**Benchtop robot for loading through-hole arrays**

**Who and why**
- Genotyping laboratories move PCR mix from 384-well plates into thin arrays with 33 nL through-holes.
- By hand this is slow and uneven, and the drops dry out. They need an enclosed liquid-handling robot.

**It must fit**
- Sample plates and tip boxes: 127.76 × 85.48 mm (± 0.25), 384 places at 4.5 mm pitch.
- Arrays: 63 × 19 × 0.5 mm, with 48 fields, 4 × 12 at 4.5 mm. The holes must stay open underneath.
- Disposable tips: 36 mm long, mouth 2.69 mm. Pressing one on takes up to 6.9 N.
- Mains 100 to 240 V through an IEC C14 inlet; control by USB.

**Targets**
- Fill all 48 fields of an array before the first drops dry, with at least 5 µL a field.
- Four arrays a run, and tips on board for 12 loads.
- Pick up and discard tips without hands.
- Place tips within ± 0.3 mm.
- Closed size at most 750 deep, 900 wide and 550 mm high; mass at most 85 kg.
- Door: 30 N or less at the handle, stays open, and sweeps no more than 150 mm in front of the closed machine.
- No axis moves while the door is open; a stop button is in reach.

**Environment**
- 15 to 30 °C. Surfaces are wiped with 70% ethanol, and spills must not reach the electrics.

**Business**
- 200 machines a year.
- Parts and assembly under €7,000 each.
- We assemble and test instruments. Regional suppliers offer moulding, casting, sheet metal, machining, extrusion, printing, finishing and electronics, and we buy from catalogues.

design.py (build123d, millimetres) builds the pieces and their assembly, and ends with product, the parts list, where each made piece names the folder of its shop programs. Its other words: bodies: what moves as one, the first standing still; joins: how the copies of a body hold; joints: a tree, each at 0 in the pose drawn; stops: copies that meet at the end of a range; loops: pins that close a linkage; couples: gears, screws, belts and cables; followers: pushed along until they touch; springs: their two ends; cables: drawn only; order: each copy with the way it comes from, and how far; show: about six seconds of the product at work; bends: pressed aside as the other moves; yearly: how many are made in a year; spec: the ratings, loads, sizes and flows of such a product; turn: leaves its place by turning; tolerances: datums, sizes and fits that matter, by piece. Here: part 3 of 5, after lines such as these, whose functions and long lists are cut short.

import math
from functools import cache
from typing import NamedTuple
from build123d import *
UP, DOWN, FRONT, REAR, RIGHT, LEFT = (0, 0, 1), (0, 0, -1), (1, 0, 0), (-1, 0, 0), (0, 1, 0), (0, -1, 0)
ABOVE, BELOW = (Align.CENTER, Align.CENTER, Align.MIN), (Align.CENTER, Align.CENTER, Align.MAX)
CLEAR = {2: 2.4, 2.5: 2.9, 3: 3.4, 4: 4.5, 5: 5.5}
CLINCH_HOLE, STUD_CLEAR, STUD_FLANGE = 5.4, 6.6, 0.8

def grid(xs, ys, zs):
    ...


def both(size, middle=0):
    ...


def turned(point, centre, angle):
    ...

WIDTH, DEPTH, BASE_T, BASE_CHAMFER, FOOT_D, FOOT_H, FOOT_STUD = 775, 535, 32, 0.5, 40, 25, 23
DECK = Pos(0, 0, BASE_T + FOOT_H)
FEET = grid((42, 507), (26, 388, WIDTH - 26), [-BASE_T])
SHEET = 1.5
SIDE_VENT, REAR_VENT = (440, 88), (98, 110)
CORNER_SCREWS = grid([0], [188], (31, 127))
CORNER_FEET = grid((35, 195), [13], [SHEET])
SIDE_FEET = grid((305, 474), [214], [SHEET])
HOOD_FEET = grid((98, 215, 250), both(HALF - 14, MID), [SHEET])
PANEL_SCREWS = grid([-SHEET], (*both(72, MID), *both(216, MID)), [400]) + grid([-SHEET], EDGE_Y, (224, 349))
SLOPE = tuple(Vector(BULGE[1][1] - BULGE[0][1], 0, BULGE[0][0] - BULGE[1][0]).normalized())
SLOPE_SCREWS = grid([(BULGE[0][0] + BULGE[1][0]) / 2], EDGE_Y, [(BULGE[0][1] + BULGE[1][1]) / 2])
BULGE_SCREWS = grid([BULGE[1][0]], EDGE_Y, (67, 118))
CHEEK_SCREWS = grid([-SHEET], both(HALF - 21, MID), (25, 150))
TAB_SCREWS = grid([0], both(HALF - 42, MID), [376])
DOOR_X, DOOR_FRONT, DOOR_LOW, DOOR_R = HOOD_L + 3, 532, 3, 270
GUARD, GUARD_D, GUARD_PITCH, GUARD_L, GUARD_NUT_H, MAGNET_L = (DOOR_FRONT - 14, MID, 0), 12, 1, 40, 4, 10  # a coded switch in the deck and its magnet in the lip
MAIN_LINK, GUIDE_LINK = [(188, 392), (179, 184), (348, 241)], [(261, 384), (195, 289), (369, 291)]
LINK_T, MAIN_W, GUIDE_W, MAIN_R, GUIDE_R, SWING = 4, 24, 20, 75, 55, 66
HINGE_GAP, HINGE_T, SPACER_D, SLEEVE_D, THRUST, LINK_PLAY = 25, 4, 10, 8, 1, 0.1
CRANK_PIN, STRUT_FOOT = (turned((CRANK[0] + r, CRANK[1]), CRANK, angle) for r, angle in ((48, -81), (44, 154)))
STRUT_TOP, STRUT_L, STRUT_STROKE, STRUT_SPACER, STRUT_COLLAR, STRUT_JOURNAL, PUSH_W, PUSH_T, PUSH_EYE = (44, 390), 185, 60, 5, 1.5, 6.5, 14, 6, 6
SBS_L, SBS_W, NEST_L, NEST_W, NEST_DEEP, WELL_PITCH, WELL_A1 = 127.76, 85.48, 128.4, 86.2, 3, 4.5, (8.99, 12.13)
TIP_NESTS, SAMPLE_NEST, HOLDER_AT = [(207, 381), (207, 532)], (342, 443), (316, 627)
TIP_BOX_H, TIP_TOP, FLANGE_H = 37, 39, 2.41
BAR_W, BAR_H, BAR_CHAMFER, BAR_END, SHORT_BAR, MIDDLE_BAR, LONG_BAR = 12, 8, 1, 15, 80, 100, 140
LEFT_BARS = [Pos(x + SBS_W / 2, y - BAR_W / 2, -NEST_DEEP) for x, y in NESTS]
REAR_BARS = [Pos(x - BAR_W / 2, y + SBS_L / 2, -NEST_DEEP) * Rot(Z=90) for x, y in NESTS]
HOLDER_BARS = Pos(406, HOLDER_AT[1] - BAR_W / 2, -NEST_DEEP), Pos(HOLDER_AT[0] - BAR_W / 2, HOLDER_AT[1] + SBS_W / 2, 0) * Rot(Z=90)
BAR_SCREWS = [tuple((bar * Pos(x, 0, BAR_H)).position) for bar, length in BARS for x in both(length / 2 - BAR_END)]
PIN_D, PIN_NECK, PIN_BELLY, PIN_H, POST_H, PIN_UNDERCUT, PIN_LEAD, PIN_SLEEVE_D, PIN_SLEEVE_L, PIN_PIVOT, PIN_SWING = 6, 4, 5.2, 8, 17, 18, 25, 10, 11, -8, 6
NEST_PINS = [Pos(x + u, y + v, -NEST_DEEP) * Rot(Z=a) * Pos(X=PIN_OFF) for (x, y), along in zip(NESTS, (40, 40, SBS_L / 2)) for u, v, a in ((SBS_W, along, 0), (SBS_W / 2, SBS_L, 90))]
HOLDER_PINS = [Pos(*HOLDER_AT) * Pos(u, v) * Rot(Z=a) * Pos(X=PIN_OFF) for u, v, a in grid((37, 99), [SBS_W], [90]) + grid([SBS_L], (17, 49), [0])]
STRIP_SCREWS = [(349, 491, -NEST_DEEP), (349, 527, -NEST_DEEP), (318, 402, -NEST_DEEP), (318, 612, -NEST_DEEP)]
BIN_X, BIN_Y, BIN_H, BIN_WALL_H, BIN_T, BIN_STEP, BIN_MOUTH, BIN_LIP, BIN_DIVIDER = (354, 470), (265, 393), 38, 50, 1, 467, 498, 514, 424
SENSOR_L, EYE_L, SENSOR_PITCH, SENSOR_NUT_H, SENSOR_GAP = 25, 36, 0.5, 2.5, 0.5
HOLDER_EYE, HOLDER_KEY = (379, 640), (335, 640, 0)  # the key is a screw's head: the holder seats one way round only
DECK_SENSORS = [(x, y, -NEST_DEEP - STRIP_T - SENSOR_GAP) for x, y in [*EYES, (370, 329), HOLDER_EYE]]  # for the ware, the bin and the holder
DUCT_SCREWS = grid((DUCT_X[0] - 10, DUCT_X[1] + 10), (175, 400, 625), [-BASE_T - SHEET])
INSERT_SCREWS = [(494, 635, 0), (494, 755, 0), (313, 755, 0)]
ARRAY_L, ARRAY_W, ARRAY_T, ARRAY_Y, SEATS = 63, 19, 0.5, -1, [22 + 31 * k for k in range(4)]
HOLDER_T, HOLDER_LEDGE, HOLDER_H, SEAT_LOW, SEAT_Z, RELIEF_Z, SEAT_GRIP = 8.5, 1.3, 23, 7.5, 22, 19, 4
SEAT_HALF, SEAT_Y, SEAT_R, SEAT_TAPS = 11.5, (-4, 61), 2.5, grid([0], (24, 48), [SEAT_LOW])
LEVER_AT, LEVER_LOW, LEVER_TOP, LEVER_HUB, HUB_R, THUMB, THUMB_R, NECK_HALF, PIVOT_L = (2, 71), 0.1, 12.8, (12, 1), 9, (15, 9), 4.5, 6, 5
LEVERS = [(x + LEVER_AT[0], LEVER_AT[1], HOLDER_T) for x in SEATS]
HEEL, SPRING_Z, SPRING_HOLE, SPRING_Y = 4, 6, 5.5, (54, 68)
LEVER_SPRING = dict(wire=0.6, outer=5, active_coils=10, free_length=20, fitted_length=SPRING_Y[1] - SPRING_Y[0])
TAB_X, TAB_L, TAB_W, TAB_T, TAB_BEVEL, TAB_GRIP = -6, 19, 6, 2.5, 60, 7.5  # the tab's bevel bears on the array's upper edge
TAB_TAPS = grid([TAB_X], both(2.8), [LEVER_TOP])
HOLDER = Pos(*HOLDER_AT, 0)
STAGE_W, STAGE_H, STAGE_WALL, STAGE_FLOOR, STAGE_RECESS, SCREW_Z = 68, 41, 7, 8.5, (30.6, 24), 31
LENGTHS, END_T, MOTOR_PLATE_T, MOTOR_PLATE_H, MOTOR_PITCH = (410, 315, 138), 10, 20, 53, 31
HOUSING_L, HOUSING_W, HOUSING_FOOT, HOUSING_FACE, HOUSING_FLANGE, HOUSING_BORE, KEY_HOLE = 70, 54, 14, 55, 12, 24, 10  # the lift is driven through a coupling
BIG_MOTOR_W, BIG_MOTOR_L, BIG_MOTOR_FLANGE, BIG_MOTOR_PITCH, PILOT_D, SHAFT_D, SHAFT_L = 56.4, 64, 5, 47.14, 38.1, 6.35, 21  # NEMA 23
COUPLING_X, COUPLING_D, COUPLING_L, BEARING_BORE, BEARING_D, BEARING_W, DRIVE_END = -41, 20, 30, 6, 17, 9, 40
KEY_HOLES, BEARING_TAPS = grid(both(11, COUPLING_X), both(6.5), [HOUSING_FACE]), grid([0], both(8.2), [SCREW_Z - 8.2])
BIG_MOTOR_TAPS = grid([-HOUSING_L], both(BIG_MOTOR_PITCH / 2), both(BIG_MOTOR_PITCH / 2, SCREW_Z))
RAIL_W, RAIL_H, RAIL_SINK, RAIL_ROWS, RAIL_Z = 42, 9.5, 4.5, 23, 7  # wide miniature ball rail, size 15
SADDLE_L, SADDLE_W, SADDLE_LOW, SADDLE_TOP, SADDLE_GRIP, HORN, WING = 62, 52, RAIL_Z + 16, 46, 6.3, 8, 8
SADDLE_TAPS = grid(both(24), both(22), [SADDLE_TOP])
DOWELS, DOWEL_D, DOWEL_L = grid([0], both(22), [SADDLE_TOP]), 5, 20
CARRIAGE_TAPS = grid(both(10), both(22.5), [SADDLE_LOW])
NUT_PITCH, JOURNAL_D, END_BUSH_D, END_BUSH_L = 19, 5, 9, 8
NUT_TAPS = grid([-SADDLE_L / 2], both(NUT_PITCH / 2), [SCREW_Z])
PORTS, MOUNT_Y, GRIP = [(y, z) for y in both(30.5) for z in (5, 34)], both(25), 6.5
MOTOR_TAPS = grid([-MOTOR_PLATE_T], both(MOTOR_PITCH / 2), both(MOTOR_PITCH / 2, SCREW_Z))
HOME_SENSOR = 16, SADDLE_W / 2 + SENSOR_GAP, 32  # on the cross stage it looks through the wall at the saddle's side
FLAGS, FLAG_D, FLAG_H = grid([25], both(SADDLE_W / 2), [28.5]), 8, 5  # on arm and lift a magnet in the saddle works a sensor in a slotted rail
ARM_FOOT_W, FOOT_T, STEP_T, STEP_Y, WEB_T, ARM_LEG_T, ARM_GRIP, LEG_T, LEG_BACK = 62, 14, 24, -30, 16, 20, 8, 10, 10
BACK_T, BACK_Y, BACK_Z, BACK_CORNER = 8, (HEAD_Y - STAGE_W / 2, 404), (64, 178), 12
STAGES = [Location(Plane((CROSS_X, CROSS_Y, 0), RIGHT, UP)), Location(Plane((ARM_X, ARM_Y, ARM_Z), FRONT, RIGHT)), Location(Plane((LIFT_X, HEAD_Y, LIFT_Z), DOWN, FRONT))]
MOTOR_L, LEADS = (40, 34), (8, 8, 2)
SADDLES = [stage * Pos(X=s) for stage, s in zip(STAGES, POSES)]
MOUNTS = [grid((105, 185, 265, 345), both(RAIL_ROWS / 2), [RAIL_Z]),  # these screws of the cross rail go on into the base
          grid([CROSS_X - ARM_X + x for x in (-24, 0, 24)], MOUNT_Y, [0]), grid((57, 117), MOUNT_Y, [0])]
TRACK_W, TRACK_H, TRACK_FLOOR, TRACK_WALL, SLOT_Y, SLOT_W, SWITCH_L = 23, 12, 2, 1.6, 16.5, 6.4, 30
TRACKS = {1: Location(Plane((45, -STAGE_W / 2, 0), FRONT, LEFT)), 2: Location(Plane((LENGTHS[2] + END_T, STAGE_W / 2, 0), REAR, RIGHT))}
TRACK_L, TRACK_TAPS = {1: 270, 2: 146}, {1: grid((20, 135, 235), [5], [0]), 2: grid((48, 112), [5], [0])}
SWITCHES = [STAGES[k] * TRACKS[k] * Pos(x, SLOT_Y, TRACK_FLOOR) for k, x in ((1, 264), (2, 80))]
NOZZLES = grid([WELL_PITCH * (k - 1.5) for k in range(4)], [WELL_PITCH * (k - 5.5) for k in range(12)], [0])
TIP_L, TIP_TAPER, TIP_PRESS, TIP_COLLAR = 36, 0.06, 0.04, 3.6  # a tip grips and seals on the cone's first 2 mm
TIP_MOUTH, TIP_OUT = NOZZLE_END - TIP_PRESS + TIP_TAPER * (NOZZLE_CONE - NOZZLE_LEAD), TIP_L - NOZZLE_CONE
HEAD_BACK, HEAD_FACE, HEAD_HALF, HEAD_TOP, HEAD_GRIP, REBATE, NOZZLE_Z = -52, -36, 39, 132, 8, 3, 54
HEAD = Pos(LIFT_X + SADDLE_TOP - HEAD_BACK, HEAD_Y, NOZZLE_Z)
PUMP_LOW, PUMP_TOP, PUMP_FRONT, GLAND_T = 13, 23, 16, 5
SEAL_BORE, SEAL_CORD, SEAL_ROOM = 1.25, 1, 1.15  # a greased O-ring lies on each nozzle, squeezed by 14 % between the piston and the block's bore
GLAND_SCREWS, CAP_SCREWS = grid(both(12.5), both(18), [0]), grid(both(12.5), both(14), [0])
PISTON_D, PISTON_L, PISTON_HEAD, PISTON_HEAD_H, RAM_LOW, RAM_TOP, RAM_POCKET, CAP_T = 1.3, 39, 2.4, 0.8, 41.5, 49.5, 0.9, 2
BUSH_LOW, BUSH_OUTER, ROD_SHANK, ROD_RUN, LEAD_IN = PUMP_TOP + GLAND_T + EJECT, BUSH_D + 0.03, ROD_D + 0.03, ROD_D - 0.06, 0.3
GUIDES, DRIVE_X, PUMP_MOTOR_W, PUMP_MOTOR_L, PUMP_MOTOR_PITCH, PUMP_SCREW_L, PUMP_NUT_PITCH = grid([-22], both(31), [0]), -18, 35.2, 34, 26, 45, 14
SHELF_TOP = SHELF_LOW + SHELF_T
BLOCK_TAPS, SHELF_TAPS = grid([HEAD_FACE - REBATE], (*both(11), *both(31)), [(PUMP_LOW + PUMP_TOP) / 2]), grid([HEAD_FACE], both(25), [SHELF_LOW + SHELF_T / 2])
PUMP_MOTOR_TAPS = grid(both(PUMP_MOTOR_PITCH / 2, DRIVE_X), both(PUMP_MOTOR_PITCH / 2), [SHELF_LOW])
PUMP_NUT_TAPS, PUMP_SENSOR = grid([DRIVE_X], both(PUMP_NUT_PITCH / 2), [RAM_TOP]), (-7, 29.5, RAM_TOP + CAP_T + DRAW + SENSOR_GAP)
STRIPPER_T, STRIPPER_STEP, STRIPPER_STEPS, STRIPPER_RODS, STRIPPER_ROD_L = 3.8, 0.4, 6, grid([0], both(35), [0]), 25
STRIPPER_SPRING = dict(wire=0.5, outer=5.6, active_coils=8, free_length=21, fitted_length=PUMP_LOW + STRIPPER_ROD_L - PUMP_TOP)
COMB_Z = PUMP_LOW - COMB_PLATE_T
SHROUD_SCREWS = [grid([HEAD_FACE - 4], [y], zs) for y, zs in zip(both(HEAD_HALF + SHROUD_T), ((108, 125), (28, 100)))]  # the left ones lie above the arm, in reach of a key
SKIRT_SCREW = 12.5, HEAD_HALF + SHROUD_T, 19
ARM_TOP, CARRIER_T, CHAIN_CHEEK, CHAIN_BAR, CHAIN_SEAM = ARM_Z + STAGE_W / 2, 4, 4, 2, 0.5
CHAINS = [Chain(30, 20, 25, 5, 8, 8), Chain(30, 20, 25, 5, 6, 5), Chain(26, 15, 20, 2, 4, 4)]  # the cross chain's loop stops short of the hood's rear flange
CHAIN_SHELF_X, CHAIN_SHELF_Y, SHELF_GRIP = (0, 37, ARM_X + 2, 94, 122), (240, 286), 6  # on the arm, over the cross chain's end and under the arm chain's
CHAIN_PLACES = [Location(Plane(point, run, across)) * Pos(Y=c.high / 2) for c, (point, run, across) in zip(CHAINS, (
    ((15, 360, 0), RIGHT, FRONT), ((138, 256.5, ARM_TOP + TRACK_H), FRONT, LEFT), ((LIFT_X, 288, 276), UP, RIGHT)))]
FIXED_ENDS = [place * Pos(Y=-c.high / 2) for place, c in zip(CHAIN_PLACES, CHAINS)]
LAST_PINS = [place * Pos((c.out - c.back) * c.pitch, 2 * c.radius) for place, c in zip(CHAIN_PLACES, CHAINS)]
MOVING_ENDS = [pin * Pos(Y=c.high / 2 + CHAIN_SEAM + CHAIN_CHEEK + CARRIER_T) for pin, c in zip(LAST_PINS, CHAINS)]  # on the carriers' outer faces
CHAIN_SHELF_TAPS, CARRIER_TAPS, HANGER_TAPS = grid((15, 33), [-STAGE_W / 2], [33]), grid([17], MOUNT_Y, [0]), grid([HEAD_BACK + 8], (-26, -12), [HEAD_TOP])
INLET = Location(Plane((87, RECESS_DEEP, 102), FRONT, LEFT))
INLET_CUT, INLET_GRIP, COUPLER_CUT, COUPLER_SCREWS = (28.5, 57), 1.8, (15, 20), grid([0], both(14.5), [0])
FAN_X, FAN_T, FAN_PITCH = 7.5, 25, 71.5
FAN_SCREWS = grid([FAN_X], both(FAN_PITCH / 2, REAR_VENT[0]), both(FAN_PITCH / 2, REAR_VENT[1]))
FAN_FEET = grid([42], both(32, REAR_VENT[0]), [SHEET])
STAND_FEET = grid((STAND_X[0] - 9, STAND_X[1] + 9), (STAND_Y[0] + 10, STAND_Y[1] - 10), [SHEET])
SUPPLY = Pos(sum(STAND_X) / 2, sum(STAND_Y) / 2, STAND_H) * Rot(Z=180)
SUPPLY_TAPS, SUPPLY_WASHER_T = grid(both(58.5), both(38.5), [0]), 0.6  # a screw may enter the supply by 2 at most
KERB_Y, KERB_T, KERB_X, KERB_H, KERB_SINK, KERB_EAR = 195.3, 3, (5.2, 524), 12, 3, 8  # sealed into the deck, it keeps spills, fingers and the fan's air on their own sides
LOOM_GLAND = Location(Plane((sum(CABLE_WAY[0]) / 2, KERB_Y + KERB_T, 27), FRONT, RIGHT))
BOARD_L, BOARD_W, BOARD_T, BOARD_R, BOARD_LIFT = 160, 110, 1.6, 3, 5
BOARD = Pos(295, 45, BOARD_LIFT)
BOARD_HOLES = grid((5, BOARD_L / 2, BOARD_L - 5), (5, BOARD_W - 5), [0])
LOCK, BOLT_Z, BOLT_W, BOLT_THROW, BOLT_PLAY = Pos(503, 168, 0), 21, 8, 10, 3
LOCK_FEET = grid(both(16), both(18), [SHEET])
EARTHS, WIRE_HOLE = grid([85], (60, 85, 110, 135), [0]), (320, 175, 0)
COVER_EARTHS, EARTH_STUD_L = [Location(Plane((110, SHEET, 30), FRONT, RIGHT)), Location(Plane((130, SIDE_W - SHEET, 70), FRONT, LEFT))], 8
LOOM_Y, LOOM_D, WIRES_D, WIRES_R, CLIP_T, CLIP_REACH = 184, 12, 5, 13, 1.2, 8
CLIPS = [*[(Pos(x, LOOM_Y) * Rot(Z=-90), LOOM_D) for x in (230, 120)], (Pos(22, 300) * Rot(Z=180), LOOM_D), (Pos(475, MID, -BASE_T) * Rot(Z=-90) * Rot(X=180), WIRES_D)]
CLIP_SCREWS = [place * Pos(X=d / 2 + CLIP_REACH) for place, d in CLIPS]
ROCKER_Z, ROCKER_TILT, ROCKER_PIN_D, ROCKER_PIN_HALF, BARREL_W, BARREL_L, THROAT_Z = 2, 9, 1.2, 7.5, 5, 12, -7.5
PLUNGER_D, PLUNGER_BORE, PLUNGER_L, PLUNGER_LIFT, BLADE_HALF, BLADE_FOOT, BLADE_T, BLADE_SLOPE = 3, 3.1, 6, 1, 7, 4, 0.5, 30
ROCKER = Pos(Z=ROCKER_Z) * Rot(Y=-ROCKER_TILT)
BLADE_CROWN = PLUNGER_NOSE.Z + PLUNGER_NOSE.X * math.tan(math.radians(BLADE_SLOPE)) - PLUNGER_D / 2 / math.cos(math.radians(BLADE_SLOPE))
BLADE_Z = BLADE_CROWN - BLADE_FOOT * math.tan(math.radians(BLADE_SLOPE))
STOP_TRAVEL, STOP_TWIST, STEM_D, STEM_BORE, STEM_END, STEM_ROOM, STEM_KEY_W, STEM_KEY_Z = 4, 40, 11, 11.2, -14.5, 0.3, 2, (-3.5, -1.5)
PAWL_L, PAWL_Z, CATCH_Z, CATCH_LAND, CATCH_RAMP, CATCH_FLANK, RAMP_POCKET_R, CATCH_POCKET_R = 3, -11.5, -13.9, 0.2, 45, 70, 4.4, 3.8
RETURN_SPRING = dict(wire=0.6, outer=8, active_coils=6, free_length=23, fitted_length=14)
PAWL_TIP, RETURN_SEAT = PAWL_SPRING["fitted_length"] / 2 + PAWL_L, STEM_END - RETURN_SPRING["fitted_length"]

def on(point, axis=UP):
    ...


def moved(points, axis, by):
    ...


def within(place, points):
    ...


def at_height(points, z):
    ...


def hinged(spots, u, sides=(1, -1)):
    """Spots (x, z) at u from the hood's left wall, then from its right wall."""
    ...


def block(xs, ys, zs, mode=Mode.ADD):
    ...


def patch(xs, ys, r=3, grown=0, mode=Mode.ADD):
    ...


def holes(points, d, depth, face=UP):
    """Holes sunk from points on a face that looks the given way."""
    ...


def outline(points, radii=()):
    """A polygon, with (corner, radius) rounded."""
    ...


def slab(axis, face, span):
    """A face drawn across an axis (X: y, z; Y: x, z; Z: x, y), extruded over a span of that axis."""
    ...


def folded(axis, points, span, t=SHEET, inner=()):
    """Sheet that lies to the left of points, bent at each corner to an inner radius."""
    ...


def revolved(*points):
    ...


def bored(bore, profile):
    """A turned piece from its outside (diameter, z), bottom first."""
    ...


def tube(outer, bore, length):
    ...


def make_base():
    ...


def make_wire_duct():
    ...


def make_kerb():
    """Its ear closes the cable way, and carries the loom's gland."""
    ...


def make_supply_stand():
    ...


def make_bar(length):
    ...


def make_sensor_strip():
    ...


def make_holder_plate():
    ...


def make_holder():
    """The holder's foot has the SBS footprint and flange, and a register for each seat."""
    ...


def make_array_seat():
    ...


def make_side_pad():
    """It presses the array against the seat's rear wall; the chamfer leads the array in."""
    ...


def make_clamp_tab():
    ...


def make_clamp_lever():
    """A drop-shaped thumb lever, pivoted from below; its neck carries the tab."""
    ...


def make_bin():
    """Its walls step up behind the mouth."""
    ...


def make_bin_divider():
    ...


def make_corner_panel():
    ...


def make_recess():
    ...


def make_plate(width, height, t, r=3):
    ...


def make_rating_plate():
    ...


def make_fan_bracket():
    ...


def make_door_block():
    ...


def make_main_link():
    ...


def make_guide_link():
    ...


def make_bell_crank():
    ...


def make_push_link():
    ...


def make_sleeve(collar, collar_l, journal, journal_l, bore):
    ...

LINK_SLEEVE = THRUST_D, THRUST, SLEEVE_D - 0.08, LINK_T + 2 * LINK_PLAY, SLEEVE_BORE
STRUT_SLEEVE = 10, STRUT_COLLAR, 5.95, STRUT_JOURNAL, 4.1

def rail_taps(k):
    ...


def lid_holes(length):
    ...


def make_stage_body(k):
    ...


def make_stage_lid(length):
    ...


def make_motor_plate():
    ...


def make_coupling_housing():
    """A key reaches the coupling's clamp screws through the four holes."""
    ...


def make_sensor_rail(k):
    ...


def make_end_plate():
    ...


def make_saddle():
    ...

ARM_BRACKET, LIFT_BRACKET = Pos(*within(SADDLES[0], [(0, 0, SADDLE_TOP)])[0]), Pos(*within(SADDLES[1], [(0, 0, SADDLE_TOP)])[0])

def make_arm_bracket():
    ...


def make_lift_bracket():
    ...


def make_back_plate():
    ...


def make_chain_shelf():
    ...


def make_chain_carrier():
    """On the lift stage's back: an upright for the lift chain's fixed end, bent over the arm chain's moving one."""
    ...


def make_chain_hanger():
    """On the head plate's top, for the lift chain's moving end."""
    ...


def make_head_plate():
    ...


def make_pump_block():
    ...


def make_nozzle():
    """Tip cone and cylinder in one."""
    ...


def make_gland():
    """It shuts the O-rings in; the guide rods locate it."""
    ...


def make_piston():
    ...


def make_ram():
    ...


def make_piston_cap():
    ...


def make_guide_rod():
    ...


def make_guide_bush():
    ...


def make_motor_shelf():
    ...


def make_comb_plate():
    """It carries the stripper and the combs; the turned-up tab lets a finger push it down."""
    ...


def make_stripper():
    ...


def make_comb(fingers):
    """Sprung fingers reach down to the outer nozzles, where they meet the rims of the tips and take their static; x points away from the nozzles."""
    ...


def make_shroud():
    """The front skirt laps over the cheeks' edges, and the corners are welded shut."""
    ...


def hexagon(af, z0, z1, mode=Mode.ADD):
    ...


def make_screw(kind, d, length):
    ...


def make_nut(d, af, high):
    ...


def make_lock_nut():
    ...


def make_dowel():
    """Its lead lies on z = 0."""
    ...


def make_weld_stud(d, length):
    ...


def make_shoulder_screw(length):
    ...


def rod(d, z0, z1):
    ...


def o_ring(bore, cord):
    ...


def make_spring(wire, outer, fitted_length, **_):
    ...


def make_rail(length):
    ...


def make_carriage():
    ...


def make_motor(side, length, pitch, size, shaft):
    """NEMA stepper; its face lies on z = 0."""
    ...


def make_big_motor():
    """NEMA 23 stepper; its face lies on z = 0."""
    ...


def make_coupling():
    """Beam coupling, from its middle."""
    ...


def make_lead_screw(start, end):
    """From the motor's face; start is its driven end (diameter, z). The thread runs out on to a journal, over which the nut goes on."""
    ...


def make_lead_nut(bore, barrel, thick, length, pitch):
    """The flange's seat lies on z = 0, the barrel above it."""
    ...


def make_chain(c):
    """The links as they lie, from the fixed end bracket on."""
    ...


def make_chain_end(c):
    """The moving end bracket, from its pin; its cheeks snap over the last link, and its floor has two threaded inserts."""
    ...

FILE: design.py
def make_slot_sensor():
    """Its screw stands on the rail's floor at the origin, and jacks its shoulders against the lips."""
    xs, lips = (4 - SWITCH_L, 4), TRACK_H - TRACK_WALL - TRACK_FLOOR
    with BuildPart() as sensor:
        block(xs, both(4.5), (3, lips))
        block(xs, both(SLOT_W / 2 - 0.15), (3, lips + 1))
        holes([(0, 0, lips + 1)], 3, lips)
    return sensor.part


def make_thrust_pin(high):
    """A tall one stands on as a post, which guides the holder down."""
    lead, step = math.tan(math.radians(PIN_LEAD)), (PIN_D - PIN_NECK) / 2
    top = [(PIN_NECK, PIN_BELLY + step / lead), (PIN_NECK, high - 1), (PIN_NECK - 2, high)] if high > PIN_H else [(PIN_D - 2 * (high - PIN_BELLY) * lead, high)]
    return bored(0, [(0.6, PIN_PIVOT), (PIN_NECK, PIN_PIVOT + 2), (PIN_NECK, PIN_BELLY - step / math.tan(math.radians(PIN_UNDERCUT))), (PIN_D, PIN_BELLY), *top])


def make_pin_sleeve():
    """Its thin wall gives as it is pressed into a reamed hole."""
    r = (PIN_SLEEVE_D + 0.09) / 2
    return revolved((0, -PIN_SLEEVE_L), (r - 0.5, -PIN_SLEEVE_L), (r, 1 - PIN_SLEEVE_L), (r, 0), (PIN_D / 2 + 0.4, 0), (PIN_D / 2 + 0.4, PIN_PIVOT), (0, PIN_PIVOT))


def make_cable_gland():
    """M20 x 1.5; the panel's face lies on z = 0."""
    with BuildPart() as gland:
        add(revolved((0, -9), (10, -9), (10, 8), (12, 8), (12, 21), (8, 27), (0, 27)))
        hexagon(25, 0, 6.5)
        hexagon(25, 9, 19)
        holes([(0, 0, 27)], LOOM_D + 1, 36)
    return gland.part


def make_strut_half(eye, d, length):
    """The gas spring's tube or rod, with its eye; the spring lies along x, extended."""
    with BuildPart() as half:
        with Locations(Pos(X=eye) * Rot(Z=180 * (eye > 0))):
            add([rod(12, -3, 3), Solid.make_box(13, 9.6, 6, Plane((0, -4.8, -3))), Rot(Y=90) * rod(10.8, 13, 16), Rot(Y=90) * rod(d, 16, 16 + length)])
        holes([(eye, 0, 3)], 6.1, 6)
        if not eye:
            holes([(16 + length, 0, 0)], 6.2, length - 6, FRONT)
    return half.part

def make_foot():
    with BuildPart() as foot:
        add(revolved((0, -FOOT_H), (0.42 * FOOT_D, -FOOT_H), (FOOT_D / 2, 0), (FOOT_D / 2 - 1, 0), (FOOT_D / 2 - 1, -2), (0, -2)))
        fillet(foot.edges().group_by(Axis.Z)[0], 2.4)
    return foot.part


def make_inlet():
    """IEC 60320 C14 below, the rocker's well, and the fuse drawer with its voltage window above."""
    with BuildPart() as inlet:
        add(make_plate(33, 62, 3))
        block(both(INLET_CUT[0] / 2 - 0.2), both(INLET_CUT[1] / 2 - 0.2), (-34, 0))
        add(slab("Z", outline([(-12.3, -9.7), (-12.3, -21.3), (-7.3, -26.3), (7.3, -26.3), (12.3, -21.3), (12.3, -9.7)]), (-13.5, 3)), mode=Mode.SUBTRACT)
        for x, y, top in ((-7, -16, -1.5), (7, -16, -1.5), (0, -20, 1.5)):
            block(both(1, x), both(2, y), (-14, top))
            block(both(0.4, x), both(2.4, y), (-42, -34))
        block(both(9.6), both(6.5), (-6, 3), Mode.SUBTRACT)
        tilt, slot = math.radians(ROCKER_TILT), both(BARREL_W / 2 + 0.2)
        block(both((ROCKER_Z - THROAT_Z) * math.tan(tilt) + BARREL_W / 2 / math.cos(tilt)), slot, (THROAT_Z, 0), Mode.SUBTRACT)
        block(both(BLADE_HALF), slot, (BLADE_Z - BLADE_T, THROAT_Z), Mode.SUBTRACT)
        add(ROCKER * Rot(X=90) * rod(ROCKER_PIN_D + 0.1, *both(ROCKER_PIN_HALF + 0.1)), mode=Mode.SUBTRACT)
        block(both(5), (17, 22), (2, 3), Mode.SUBTRACT)
        block(both(13), (8.5, 9), (2.4, 3), Mode.SUBTRACT)
        for side in (-1, 1):
            x = side * (INLET_CUT[0] / 2 - 0.5)
            add(slab("Y", outline([(x, -INLET_GRIP), (x + side * 1.1, -INLET_GRIP), (x, -INLET_GRIP - 7)]), both(4)))
    return inlet.part


def make_rocker():
    with BuildPart() as rocker:
        add(slab("Y", outline([(-8.2, -3), (8.2, -3), (8.8, 3.2), (0, 1.8), (-8.8, 3.2)]), both(6.3)))
        block(both(BARREL_W / 2), both(BARREL_W / 2), (-BARREL_L, 0))
        add(Rot(X=90) * rod(ROCKER_PIN_D, *both(ROCKER_PIN_HALF)))
        holes([(0, 0, 0)], PLUNGER_BORE, BARREL_L)
    return rocker.part


def make_plunger(length):
    """Its spring bears on z = 0."""
    with BuildPart() as plunger:
        Cylinder(PLUNGER_D / 2, length - PLUNGER_D / 2, align=ABOVE)
        with Locations((0, 0, length - PLUNGER_D / 2)):
            Sphere(PLUNGER_D / 2, arc_size1=0, align=ABOVE)
    return plunger.part


def make_contact_blade():
    return folded("Y", [(BLADE_HALF, BLADE_Z), (BLADE_FOOT, BLADE_Z), (0, BLADE_CROWN), (-BLADE_FOOT, BLADE_Z), (-BLADE_HALF, BLADE_Z)], both(BARREL_W / 2), BLADE_T)


def pawl_pocket(r, end, edge, angle):
    """A round pocket in the stem's bore; one end is flat, the other slopes up to the bore at z = edge."""
    deep, slope = PAWL_TIP - STEM_BORE / 2, math.tan(math.radians(angle))
    return Pos(X=r - PAWL_TIP) * revolved((0, end), (r, end), (r, edge + deep / slope), (0, edge + (deep - r) / slope))


def make_stop_body():
    """The stem's key runs in a window, which keeps the head in and ends its twist."""
    low, seat = STEM_END - STOP_TRAVEL - STEM_ROOM, RETURN_SPRING["outer"] / 2 + STEM_ROOM
    pockets = [pawl_pocket(RAMP_POCKET_R, PAWL_Z + PLUNGER_BORE / 2, CATCH_Z, CATCH_RAMP), pawl_pocket(CATCH_POCKET_R, low, CATCH_Z - CATCH_LAND, -CATCH_FLANK)]
    side = [(-STEM_KEY_W / 2, y) for y in (0, STEM_D)]
    with BuildPart() as body:
        add(revolved((0, -30), (8, -30), (8, 0), (12, 0), (12, 8), (6.7, 8), (6.7, 0), (STEM_BORE / 2, 0), (STEM_BORE / 2, low), (seat, low), (seat, RETURN_SEAT), (0, RETURN_SEAT)))
        with PolarLocations(0, 2):
            add(pockets, mode=Mode.SUBTRACT)
        with BuildSketch(Plane.XY.offset(STEM_KEY_Z[1])):
            Polygon(*[turned((-x, y), (0, 0), -STOP_TWIST) for x, y in side], *side[::-1], align=None)
            Circle(PAWL_TIP, mode=Mode.INTERSECT)
        extrude(amount=STEM_KEY_Z[0] - STEM_KEY_Z[1] - STOP_TRAVEL - STEM_ROOM, mode=Mode.SUBTRACT)
    return body.part


def make_stop_head():
    with BuildPart() as head:
        add(revolved((0, STEM_END), (STEM_D / 2, STEM_END), (STEM_D / 2, STOP_TRAVEL), (6.6, STOP_TRAVEL), (6.6, 14), (15, 14), (15, 24), (12, 27), (0, 27)))
        block(both(STEM_KEY_W / 2), (0, PAWL_TIP - STEM_ROOM), STEM_KEY_Z)
        holes([(STEM_BORE / 2, 0, PAWL_Z)], PLUNGER_BORE, STEM_BORE, FRONT)
    return head.part


def make_coupler():
    """Shielded panel coupler: USB A on both sides."""
    with BuildPart() as coupler:
        add(make_plate(20, 37, 1.5, 1.5))
        block(both(8.5), both(11), (0, 15))
        block(both(COUPLER_CUT[0] / 2 - 0.2), both(COUPLER_CUT[1] / 2 - 0.2), (-16, 0))
        block(both(6.25), (-6, -0.9), (6, 15), Mode.SUBTRACT)
        block(both(5.5), (-3.2, -1.4), (6, 14.5))
        holes(at_height(COUPLER_SCREWS, 1.5), CLEAR[3], 1.5)
    return coupler.part


def make_fan_frame():
    with BuildPart() as frame:
        add(make_plate(80, 80, FAN_T, 4))
        holes([(0, 0, FAN_T)], 76.4, FAN_T)
        for xs, ys in ((both(39), both(2)), (both(2), both(39))):
            block(xs, ys, (0, 3))
        add([rod(35, 0, 3), rod(8, 3, 18)])
        holes(grid(both(FAN_PITCH / 2), both(FAN_PITCH / 2), [FAN_T]), 4.3, FAN_T)
    return frame.part


def make_fan_rotor():
    with BuildPart() as rotor:
        add(rod(35, 3.2, FAN_T - 1))
        with PolarLocations(26.5, 7):
            with Locations(Pos(Z=14) * Rot(X=40)):
                Box(20, 16, 1.2)
        holes([(0, 0, 3.2)], 8.1, 15, DOWN)
    return rotor.part


def make_supply():
    with BuildPart() as supply:
        block((-79.5, 62.5), both(48.5), (0, 30))
        block((62.5, 79.5), both(48.5), (0, 17))
        with Locations(*grid([71], [9.5 * k - 40 for k in range(7)], [17])):
            Cylinder(3.3, 2.5, align=ABOVE)
        holes(SUPPLY_TAPS, 3, 2.5, DOWN)
    return supply.part


def make_terminal_cover():
    with BuildPart() as cover:
        block((62.5, 79.5), (-45.5, 22.5), (28.3, 29.5))
        block((78.3, 79.5), (-45.5, 22.5), (22.5, 29.5))
    return cover.part


def make_board():
    with BuildPart() as board:
        with BuildSketch():
            patch((0, BOARD_L), (0, BOARD_W), BOARD_R)
        extrude(amount=BOARD_T)
        holes(BOARD_HOLES, 3.2, BOARD_T, DOWN)
    return board.part


def make_clip(d):
    """Nylon P-clip, closed; the cables run along y."""
    with BuildPart() as clip:
        block((0, d / 2 + CLIP_REACH + 5), both(5), (0, 2 * CLIP_T))
        with Locations(Pos(Z=d / 2 + CLIP_T) * Rot(X=90)):
            Cylinder(d / 2 + CLIP_T, 10)
            Cylinder(d / 2, 10, mode=Mode.SUBTRACT)
        holes([(d / 2 + CLIP_REACH, 0, 2 * CLIP_T)], 4.4, 2 * CLIP_T)
    return clip.part


def make_lock():
    with BuildPart() as lock:
        block(both(21), both(27), (0, SHEET))
        block(both(11), both(27), (0, BOLT_Z + 9))
        block(both(BOLT_W / 2 + 0.1), (-8, 27), both(BOLT_W / 2 + 0.1, BOLT_Z), Mode.SUBTRACT)
        holes(LOCK_FEET, CLEAR[4], SHEET)
    return lock.part


def make_ware(high, top, mouth, taper, deep, collar=0):
    """An SBS plate or tip box with 384 places."""
    well = revolved((0, -deep), ((mouth - taper * deep) / 2, -deep), (mouth / 2, 0), (0, 0))
    places = [(WELL_A1[0] + WELL_PITCH * i, WELL_A1[1] + WELL_PITCH * j) for i in range(16) for j in range(24)]
    with BuildPart() as ware:
        with Locations((SBS_W / 2, SBS_L / 2)):
            add([make_plate(SBS_W, SBS_L, FLANGE_H, 3.2), make_plate(SBS_W - 4, SBS_L - 4, high)])
        if collar:
            add([Pos(*p) * rod(collar, high, top) for p in places])
        add([Pos(*p, top) * well for p in places], mode=Mode.SUBTRACT)
    return ware.part


def make_array():
    with BuildPart() as array:
        block(both(ARRAY_W / 2), both(ARRAY_L / 2), (0, ARRAY_T))
        with Locations(*at_height(NOZZLES, ARRAY_T)):  # fields of 8 x 8 holes
            Box(3.9, 3.9, 0.2, mode=Mode.SUBTRACT)
    return array.part


def copies(piece, points, face=UP, place=Pos()):
    return [DECK * place * on(p, face) * piece for p in points]


def staged(piece, points, face=UP, places=STAGES):
    return [c for place in places for c in copies(piece, points, face, place)]


def pivoted(piece, spots, u, outward):
    """Copies on the left hinge, then on the right, that point to the wall (outward 1) or away from it (-1)."""
    return [c for side in (1, -1) for c in copies(piece, hinged(spots, u, [side]), (0, -side * outward, 0))]


def cap(d, length):
    return make_screw("ISO4762", d, length)


def button(d, length):
    return make_screw("ISO7380", d, length)


def sunk(d, length):
    return make_screw("ISO10642", d, length)


PIVOTS, DOOR_PIVOTS, WASHER_T = [MAIN_LINK[0], GUIDE_LINK[0]], [MAIN_LINK[2], GUIDE_LINK[2]], 0.8
SLEEVE_L = THRUST + LINK_T + 2 * LINK_PLAY
STRUT_WAY = Vector(STRUT_TOP[0] - STRUT_FOOT[0], 0, STRUT_TOP[1] - STRUT_FOOT[1])
ARRAYS = [(x, ARRAY_Y + ARRAY_L / 2, SEAT_Z) for x in SEATS]
OUTER_SCREWS = [(PANEL_SCREWS, REAR), (BULGE_SCREWS, REAR), (SLOPE_SCREWS, SLOPE), (CORNER_SCREWS, REAR), (TAB_SCREWS, REAR), (CHEEK_SCREWS, REAR)]
MOTOR_FACES = [stage * Location(Plane((-t, 0, SCREW_Z), RIGHT, FRONT)) for stage, t in zip(STAGES, (MOTOR_PLATE_T, MOTOR_PLATE_T, HOUSING_L))]
DRIVEN_END = [(BEARING_BORE, HOUSING_L - DRIVE_END), (BEARING_BORE, HOUSING_L), (8, HOUSING_L)]
SEAT_PLACES, LEVER_PLACES = [HOLDER * Pos(X=x) for x in SEATS], [HOLDER * Pos(*p) for p in LEVERS]
PUMP_MOTOR = HEAD * Pos(DRIVE_X, 0, SHELF_TOP) * Rot(X=180)
FAN = Location(Plane((FAN_X, *REAR_VENT), RIGHT, FRONT))

if __name__ == "__main__":
    short_bar, middle_bar, array, crank, push_link = make_bar(SHORT_BAR), make_bar(MIDDLE_BAR), make_array(), make_bell_crank(), make_push_link()
    tip_box, long_comb, short_comb = make_ware(TIP_BOX_H, TIP_TOP, TIP_MOUTH, TIP_TAPER, 6, TIP_COLLAR), make_comb(12), make_comb(4)
    sensor, clinch, washer, nut = rod(5, -SENSOR_L, 0), revolved((2, -0.9), (2.7, -0.9), (2.7, 0), (3.95, 0), (3.95, 2), (2, 2)), tube(9, 4.3, WASHER_T), make_nut(5, 8, 4.7)
    sensor_nut, small_nut, ring = make_nut(5, 7, SENSOR_NUT_H), make_nut(4, 7, 3.2), tube(8, 4.3, WASHER_T)  # ring terminal and toothed washer
    main_link, guide_link, door_block, link_sleeve, strut_sleeve = make_main_link(), make_guide_link(), make_door_block(), make_sleeve(*LINK_SLEEVE), make_sleeve(*STRUT_SLEEVE)
    strut_tube, strut_rod = make_strut_half(0, 15, 90), make_strut_half(STRUT_L, 6, 85)
    fast_nut, slow_nut = (make_lead_nut(8.05, 12.5, 3.5, length, NUT_PITCH) for length in (26, 16))
    guard_nut, pin_sleeve, origin = make_nut(GUARD_D, 17, GUARD_NUT_H), make_pin_sleeve(), [(0, 0, 0)]
    nut_at = Location(Plane((-SADDLE_L / 2, 0, SCREW_Z), RIGHT, FRONT)) * Rot(Z=90)
    assembly = Compound(children=[
        DECK * make_base(),  # Base-1
        *copies(make_foot(), FEET),  # Foot
        *copies(revolved((0, -2), (FOOT_D / 2 - 1, -2), (FOOT_D / 2 - 1, 0), (4, 0), (4, FOOT_STUD - 0.8), (3.2, FOOT_STUD), (0, FOOT_STUD)), FEET),  # Foot stud
        DECK * Pos(Z=-NEST_DEEP) * make_sensor_strip(),  # Sensor strip-1
        *copies(sunk(3, 8), STRIP_SCREWS),  # Strip screw
        DECK * make_holder_plate(),  # Holder plate-1
        *copies(sunk(4, 12), INSERT_SCREWS),  # Holder plate screw
        *copies(cap(4, 12), [HOLDER_KEY]),  # Holder key
        *[DECK * place * short_bar for place in (*LEFT_BARS, HOLDER_BARS[1])],  # Short bar
        *[DECK * place * middle_bar for place in REAR_BARS],  # Middle bar
        DECK * HOLDER_BARS[0] * make_bar(LONG_BAR),  # Long bar-1
        *copies(sunk(4, 20), BAR_SCREWS),  # Bar screw
        *staged(pin_sleeve, origin, places=NEST_PINS + HOLDER_PINS[:2]),  # Thrust pin sleeve
        *staged(pin_sleeve, origin, places=HOLDER_PINS[2:]),  # Thrust post sleeve
        *staged(make_thrust_pin(PIN_H), origin, places=NEST_PINS + HOLDER_PINS[:2]),  # Thrust pin
        *staged(make_thrust_pin(POST_H), origin, places=HOLDER_PINS[2:]),  # Thrust post
        *copies(rod(5, -EYE_L, 0), DECK_SENSORS),  # Deck sensor
        *copies(sensor_nut, at_height(DECK_SENSORS, -BASE_T), DOWN),  # Deck sensor nut
        *copies(rod(GUARD_D, -GUARD_L, 0), [GUARD]),  # Guard switch
        *copies(guard_nut, at_height([GUARD], -BASE_T), DOWN) + copies(guard_nut, at_height([GUARD], DOOR_LOW + SHEET)),  # Guard nut
        *copies(revolved((0, -2), (8, -2), (8, 0), (GUARD_D / 2, 0), (GUARD_D / 2, MAGNET_L), (0, MAGNET_L)), at_height([GUARD], DOOR_LOW)),  # Guard magnet
        DECK * make_wire_duct(),  # Wire duct-1
        *copies(button(4, 10), DUCT_SCREWS, DOWN),  # Duct screw
        DECK * HOLDER * make_holder(),  # Array holder-1
        *staged(make_array_seat(), origin, places=SEAT_PLACES),  # Array seat
        *staged(cap(3, 10), moved(SEAT_TAPS, DOWN, SEAT_GRIP), DOWN, SEAT_PLACES),  # Seat screw
        *staged(make_side_pad(), origin, places=SEAT_PLACES),  # Side pad
        *staged(make_clamp_lever(), origin, places=LEVER_PLACES),  # Clamp lever
        *staged(make_clamp_tab(), origin, places=LEVER_PLACES),  # Clamp tab
        *staged(cap(2, 10), moved(TAB_TAPS, DOWN, TAB_GRIP), DOWN, LEVER_PLACES),  # Tab screw
        *copies(make_spring(**LEVER_SPRING), [(x + HEEL, SPRING_Y[0], z + SPRING_Z) for x, _, z in LEVERS], RIGHT, HOLDER),  # Clamp spring
        *copies(make_shoulder_screw(PIVOT_L), moved(LEVERS, UP, LEVER_LOW), DOWN, HOLDER),  # Clamp pivot
        *copies(array, ARRAYS, place=HOLDER),  # Array
        *copies(tip_box, [(*p, -NEST_DEEP) for p in TIP_NESTS]),  # Tip box
        DECK * Pos(*SAMPLE_NEST, -NEST_DEEP) * make_ware(14.35, 14.35, 3.3, 0, 11.5),  # Sample plate-1
        DECK * Pos(Z=-NEST_DEEP) * make_bin(),  # Waste bin-1
        DECK * Pos(BIN_DIVIDER, sum(BIN_Y) / 2, BIN_T - NEST_DEEP) * make_bin_divider(),  # Bin divider-1
        DECK * STAGES[0] * make_stage_body(0),  # Cross body-1
        DECK * STAGES[1] * make_stage_body(1),  # Arm body-1
        DECK * STAGES[2] * make_stage_body(2),  # Lift body-1
        DECK * STAGES[0] * make_rail(LENGTHS[0]),  # Long rail-1
        DECK * STAGES[1] * make_rail(LENGTHS[1]),  # Middle rail-1
        DECK * STAGES[2] * make_rail(LENGTHS[2]),  # Short rail-1
        *[c for k, stage in enumerate(STAGES) for c in copies(cap(4, 10), moved(rail_taps(k), UP, RAIL_H - RAIL_SINK), place=stage)],  # Rail screw
        *staged(make_carriage(), origin, places=SADDLES),  # Carriage
        *staged(make_saddle(), origin, places=SADDLES),  # Saddle
        *staged(cap(4, 10), moved(CARRIAGE_TAPS, UP, SADDLE_GRIP), places=SADDLES),  # Saddle screw
        *staged(make_dowel(), moved(DOWELS, DOWN, DOWEL_L / 2), places=SADDLES),  # Saddle dowel
        *[DECK * saddle * nut_at * fast_nut for saddle in SADDLES[:2]],  # Fast nut
        DECK * SADDLES[2] * nut_at * slow_nut,  # Slow nut-1
        *staged(cap(3, 10), moved(NUT_TAPS, REAR, 3.5), REAR, SADDLES),  # Nut screw
        *staged(make_motor_plate(), origin, places=STAGES[:2]),  # Motor plate
        DECK * MOTOR_FACES[0] * make_motor(42.3, MOTOR_L[0], MOTOR_PITCH, 3, 8),  # Cross motor-1
        DECK * MOTOR_FACES[1] * make_motor(42.3, MOTOR_L[1], MOTOR_PITCH, 3, 8),  # Arm motor-1
        DECK * MOTOR_FACES[0] * make_lead_screw([(8, -20)], MOTOR_PLATE_T + LENGTHS[0]),  # Cross lead screw-1
        DECK * MOTOR_FACES[1] * make_lead_screw([(8, -20)], MOTOR_PLATE_T + LENGTHS[1]),  # Arm lead screw-1
        *staged(cap(3, 10), moved(MOTOR_TAPS, FRONT, GRIP), FRONT, STAGES[:2]),  # Motor screw
        *staged(cap(3, 25), [(-MOTOR_PLATE_T, *p) for p in PORTS], REAR, STAGES[:2]),  # Motor plate screw
        DECK * STAGES[2] * make_coupling_housing(),  # Coupling housing-1
        *copies(cap(3, 20), [(-HOUSING_FOOT, *p) for p in PORTS], REAR, STAGES[2]),  # Housing screw
        DECK * MOTOR_FACES[2] * make_lead_screw(DRIVEN_END, HOUSING_L + LENGTHS[2]),  # Lift lead screw-1
        *copies(tube(BEARING_D, 12, BEARING_W), [(0, 0, SCREW_Z)], REAR, STAGES[2]),  # Bearing outer ring
        *copies(tube(11.9, BEARING_BORE, BEARING_W), [(0, 0, SCREW_Z)], REAR, STAGES[2]),  # Bearing inner ring
        *copies(make_lock_nut(), [(-BEARING_W, 0, SCREW_Z)], REAR, STAGES[2]),  # Bearing nut
        *copies(button(4, 8), BEARING_TAPS, FRONT, STAGES[2]),  # Bearing screw
        DECK * MOTOR_FACES[2] * Pos(Z=HOUSING_L + COUPLING_X) * make_coupling(),  # Coupling-1
        DECK * MOTOR_FACES[2] * make_big_motor(),  # Lift motor-1
        DECK * MOTOR_FACES[2] * rod(SHAFT_D, -20, SHAFT_L),  # Lift motor shaft-1
        *copies(cap(4, 12), moved(BIG_MOTOR_TAPS, REAR, BIG_MOTOR_FLANGE), REAR, STAGES[2]),  # Lift motor screw
        *copies(sensor, [HOME_SENSOR], LEFT, STAGES[0]),  # Home sensor
        *copies(sensor_nut, [(HOME_SENSOR[0], STAGE_W / 2, HOME_SENSOR[2])], RIGHT, STAGES[0]),  # Home sensor nut
        DECK * STAGES[1] * TRACKS[1] * make_sensor_rail(1),  # Arm sensor rail-1
        DECK * STAGES[2] * TRACKS[2] * make_sensor_rail(2),  # Lift sensor rail-1
        *[c for k in TRACKS for c in copies(button(3, 8), moved(TRACK_TAPS[k], UP, TRACK_FLOOR), place=STAGES[k] * TRACKS[k])],  # Sensor rail screw
        *staged(make_slot_sensor(), origin, places=SWITCHES),  # Slot sensor
        *staged(make_plate(6, 4.5, 0.5, 2), [(9 - SWITCH_L, 0, TRACK_H - TRACK_WALL - TRACK_FLOOR + 1)], places=SWITCHES),  # Slot sensor LED
        *staged(cap(3, 10), [(0, 0, 10)], places=SWITCHES),  # Slot sensor screw
        *[c for saddle, flag, face in zip(SADDLES[1:], FLAGS, (RIGHT, LEFT)) for c in copies(rod(FLAG_D, 0, FLAG_H), [flag], face, saddle)],  # Saddle magnet
        *staged(make_end_plate(), origin, places=[stage * Pos(X=n) for stage, n in zip(STAGES, LENGTHS)]),  # End plate
        *[c for stage, n in zip(STAGES, LENGTHS) for c in copies(tube(END_BUSH_D + 0.03, JOURNAL_D + 0.04, END_BUSH_L), [(n, 0, SCREW_Z)], FRONT, stage)],  # End bush
        *[c for stage, n in zip(STAGES, LENGTHS) for c in copies(cap(3, 16), [(n + END_T, *p) for p in PORTS], FRONT, stage)],  # End plate screw
        DECK * STAGES[0] * make_stage_lid(LENGTHS[0]),  # Long lid-1
        DECK * STAGES[1] * make_stage_lid(LENGTHS[1]),  # Middle lid-1
        DECK * STAGES[2] * make_stage_lid(LENGTHS[2]),  # Short lid-1
        *[c for stage, n in zip(STAGES, LENGTHS) for c in copies(button(3, 8), lid_holes(n), place=stage)],  # Lid screw
        *copies(cap(4, 20), moved(MOUNTS[0], UP, RAIL_H - RAIL_SINK), place=STAGES[0]),  # Cross mount screw
        *copies(cap(4, 16), moved(MOUNTS[1], DOWN, ARM_GRIP), DOWN, STAGES[1]),  # Arm mount screw
        *copies(cap(4, 25), moved(MOUNTS[2], DOWN, LEG_T + BACK_T), DOWN, STAGES[2]),  # Lift mount screw
        DECK * make_back_plate(),  # Lift back plate-1
        DECK * ARM_BRACKET * make_arm_bracket(),  # Arm bracket-1

        *copies(cap(4, 16), moved(SADDLE_TAPS, UP, HEAD_GRIP), place=SADDLES[0]),  # Arm bracket screw
        DECK * LIFT_BRACKET * make_lift_bracket(),  # Lift bracket-1
        *copies(cap(4, 16), moved(SADDLE_TAPS[:2], UP, LEG_T), place=SADDLES[1]),  # Lift bracket rear screw
        *copies(cap(4, 12), moved(SADDLE_TAPS[2:], UP, LEG_T - 4.5), place=SADDLES[1]),  # Lift bracket front screw
        DECK * make_chain_shelf(),  # Chain shelf-1
        *copies(cap(3, 12), moved(CHAIN_SHELF_TAPS, LEFT, SHELF_GRIP), LEFT, STAGES[1]),  # Chain shelf screw
        DECK * make_chain_carrier(),  # Chain carrier-1
        *copies(button(4, 10), moved(CARRIER_TAPS, DOWN, CARRIER_T), DOWN, STAGES[2]),  # Carrier screw
        DECK * CHAIN_PLACES[0] * make_chain(CHAINS[0]),  # Cross chain-1
        DECK * CHAIN_PLACES[1] * make_chain(CHAINS[1]),  # Arm chain-1
        DECK * CHAIN_PLACES[2] * make_chain(CHAINS[2]),  # Lift chain-1
        *[c for chain, end in zip(CHAINS, FIXED_ENDS) for c in copies(button(3, 6), moved(chain.taps, RIGHT, CHAIN_BAR), RIGHT, end)],  # Chain screw
        *staged(make_chain_end(CHAINS[0]), origin, places=LAST_PINS[:2]),  # Large chain end
        DECK * LAST_PINS[2] * make_chain_end(CHAINS[2]),  # Small chain end-1
        *[c for chain, end in zip(CHAINS, MOVING_ENDS) for c in copies(button(3, 8), chain.taps, RIGHT, end)],  # Chain end screw
        DECK * make_chain_hanger(),  # Chain hanger-1
        *copies(button(3, 10), moved(HANGER_TAPS, UP, CARRIER_T), place=HEAD),  # Hanger screw
        DECK * HEAD * make_head_plate(),  # Head plate-1
        *copies(cap(4, 16), moved(SADDLE_TAPS, UP, HEAD_GRIP), place=SADDLES[2]),  # Head screw
        *copies(cap(4, 16), moved(BLOCK_TAPS + SHELF_TAPS, REAR, HEAD_GRIP), REAR, HEAD),  # Back screw
        DECK * HEAD * make_pump_block(),  # Pump block-1
        *copies(make_nozzle(), NOZZLES, place=HEAD),  # Nozzle
        *copies(o_ring(SEAL_BORE, SEAL_CORD), at_height(NOZZLES, PUMP_TOP - SEAL_ROOM / 2), place=HEAD),  # Piston seal
        DECK * HEAD * Pos(Z=PUMP_TOP) * make_gland(),  # Gland-1
        *copies(button(3, 12), at_height(GLAND_SCREWS, PUMP_TOP + GLAND_T), place=HEAD),  # Gland screw
        *copies(make_guide_rod(), at_height(GUIDES, PUMP_LOW), place=HEAD),  # Guide rod
        DECK * HEAD * make_ram(),  # Piston plate-1
        *copies(make_guide_bush(), at_height(GUIDES, BUSH_LOW), place=HEAD),  # Guide bush
        *copies(make_piston(), at_height(NOZZLES, RAM_TOP - RAM_POCKET + PISTON_HEAD_H - PISTON_L), place=HEAD),  # Piston
        DECK * HEAD * Pos(Z=RAM_TOP) * make_piston_cap(),  # Piston cap-1
        *copies(button(3, 8), at_height(CAP_SCREWS, RAM_TOP + CAP_T), place=HEAD),  # Piston cap screw
        DECK * HEAD * Pos(DRIVE_X, 0, RAM_TOP) * Rot(X=180) * make_lead_nut(5.05, 8, 2.5, 7.5, PUMP_NUT_PITCH),  # Pump nut-1
        *copies(button(3, 8), moved(PUMP_NUT_TAPS, UP, 2.5), place=HEAD),  # Pump nut screw
        DECK * HEAD * make_motor_shelf(),  # Motor shelf-1
        DECK * PUMP_MOTOR * make_motor(PUMP_MOTOR_W, PUMP_MOTOR_L, PUMP_MOTOR_PITCH, 3, 5),  # Pump motor-1
        DECK * PUMP_MOTOR * rod(5, -20, PUMP_SCREW_L),  # Pump lead screw-1
        *copies(cap(3, 8), moved(PUMP_MOTOR_TAPS, UP, 3.5), DOWN, HEAD),  # Pump motor screw
        *copies(sensor, [PUMP_SENSOR], DOWN, HEAD),  # Home sensor
        *copies(sensor_nut, at_height([PUMP_SENSOR], SHELF_TOP), place=HEAD),  # Home sensor nut
        DECK * HEAD * make_comb_plate(),  # Comb plate-1
        DECK * HEAD * Pos(Z=COMB_Z - STRIPPER_T) * make_stripper(),  # Stripper-1
        *copies(make_nut(3, 5.5, 2.4), at_height(STRIPPER_RODS, COMB_Z), DOWN, HEAD),  # Stripper nut
        *[DECK * HEAD * Rot(Z=a) * Pos((3 * WELL_PITCH + TIP_COLLAR) / 2 + 0.15, 0, COMB_Z) * long_comb for a in (0, 180)],  # Long comb
        *[DECK * HEAD * Rot(Z=a) * Pos((11 * WELL_PITCH + TIP_COLLAR) / 2 + 0.15, 0, COMB_Z) * short_comb for a in (90, 270)],  # Short comb
        *copies(make_shoulder_screw(STRIPPER_ROD_L), at_height(STRIPPER_RODS, PUMP_LOW), place=HEAD),  # Stripper rod
        *copies(make_spring(**STRIPPER_SPRING), at_height(STRIPPER_RODS, PUMP_TOP), place=HEAD),  # Stripper spring
        DECK * HEAD * make_shroud(),  # Head cover-1
        *[c for points, face in zip(SHROUD_SCREWS + [[SKIRT_SCREW]], (LEFT, RIGHT, RIGHT)) for c in copies(button(3, 6), points, face, HEAD)],  # Head cover screw
        DECK * SUPPLY * make_supply(),  # Power supply-1
        DECK * SUPPLY * make_terminal_cover(),  # Terminal cover-1
        DECK * make_supply_stand(),  # Supply stand-1
        *copies(tube(6, 3.2, SUPPLY_WASHER_T), moved(SUPPLY_TAPS, DOWN, SHEET), DOWN, SUPPLY),  # Supply lock washer
        *copies(cap(3, 4), moved(SUPPLY_TAPS, DOWN, SHEET + SUPPLY_WASHER_T), DOWN, SUPPLY),  # Supply screw
        *copies(button(4, 10), STAND_FEET),  # Stand screw
        DECK * make_kerb(),  # Kerb-1
        DECK * LOOM_GLAND * make_cable_gland(),  # Cable gland-1
        DECK * LOOM_GLAND * Pos(Z=-KERB_T - 6) * make_nut(20, 26, 6),  # Cable gland nut-1
        DECK * BOARD * make_board(),  # Controller board-1
        *copies(tube(6, 3.2, BOARD_LIFT), moved(BOARD_HOLES, DOWN, BOARD_LIFT), place=BOARD),  # Board spacer
        *copies(button(3, 12), moved(BOARD_HOLES, UP, BOARD_T), place=BOARD),  # Board screw
        DECK * LOCK * make_lock(),  # Door lock-1
        DECK * LOCK * Pos(0, 12, BOLT_Z) * Solid.make_box(BOLT_W, 34, BOLT_W).translate((-BOLT_W / 2, -17, -BOLT_W / 2)),  # Lock bolt-1
        DECK * make_fan_bracket(),  # Fan bracket-1
        DECK * FAN * make_fan_frame(),  # Fan frame-1
        DECK * FAN * make_fan_rotor(),  # Fan rotor-1
        *copies(cap(4, 30), moved(FAN_SCREWS, FRONT, FAN_T), FRONT),  # Fan screw
        *copies(button(4, 10), within(LOCK, LOCK_FEET) + FAN_FEET + CORNER_FEET + SIDE_FEET + HOOD_FEET),  # Deck screw
        *staged(make_weld_stud(4, EARTH_STUD_L), origin, places=COVER_EARTHS),  # Earth stud
        *copies(ring, EARTHS) + staged(ring, [(0, 0, STUD_FLANGE)], places=COVER_EARTHS),  # Earth lock washer
        *copies(ring, moved(EARTHS, UP, WASHER_T)) + staged(ring, [(0, 0, STUD_FLANGE + WASHER_T)], places=COVER_EARTHS),  # Earth ring terminal
        *copies(button(4, 10), moved(EARTHS, UP, 2 * WASHER_T)),  # Earth screw
        *staged(small_nut, [(0, 0, STUD_FLANGE + 2 * WASHER_T)], places=COVER_EARTHS),  # Earth nut
        *staged(make_clip(LOOM_D), origin, places=[place for place, _ in CLIPS[:3]]),  # Loom clip
        DECK * CLIPS[3][0] * make_clip(WIRES_D),  # Wire clip-1
        *staged(washer, [(0, 0, 2 * CLIP_T)], places=CLIP_SCREWS),  # Clip washer
        *staged(button(4, 10), [(0, 0, 2 * CLIP_T + WASHER_T)], places=CLIP_SCREWS),  # Clip screw
        DECK * make_corner_panel(),  # Corner panel-1
        DECK * make_recess(),  # Recess-1
        DECK * Location(Plane((110, 0, 33), FRONT, LEFT)) * make_rating_plate(),  # Rating plate-1
        DECK * INLET * make_inlet(),  # Mains inlet-1
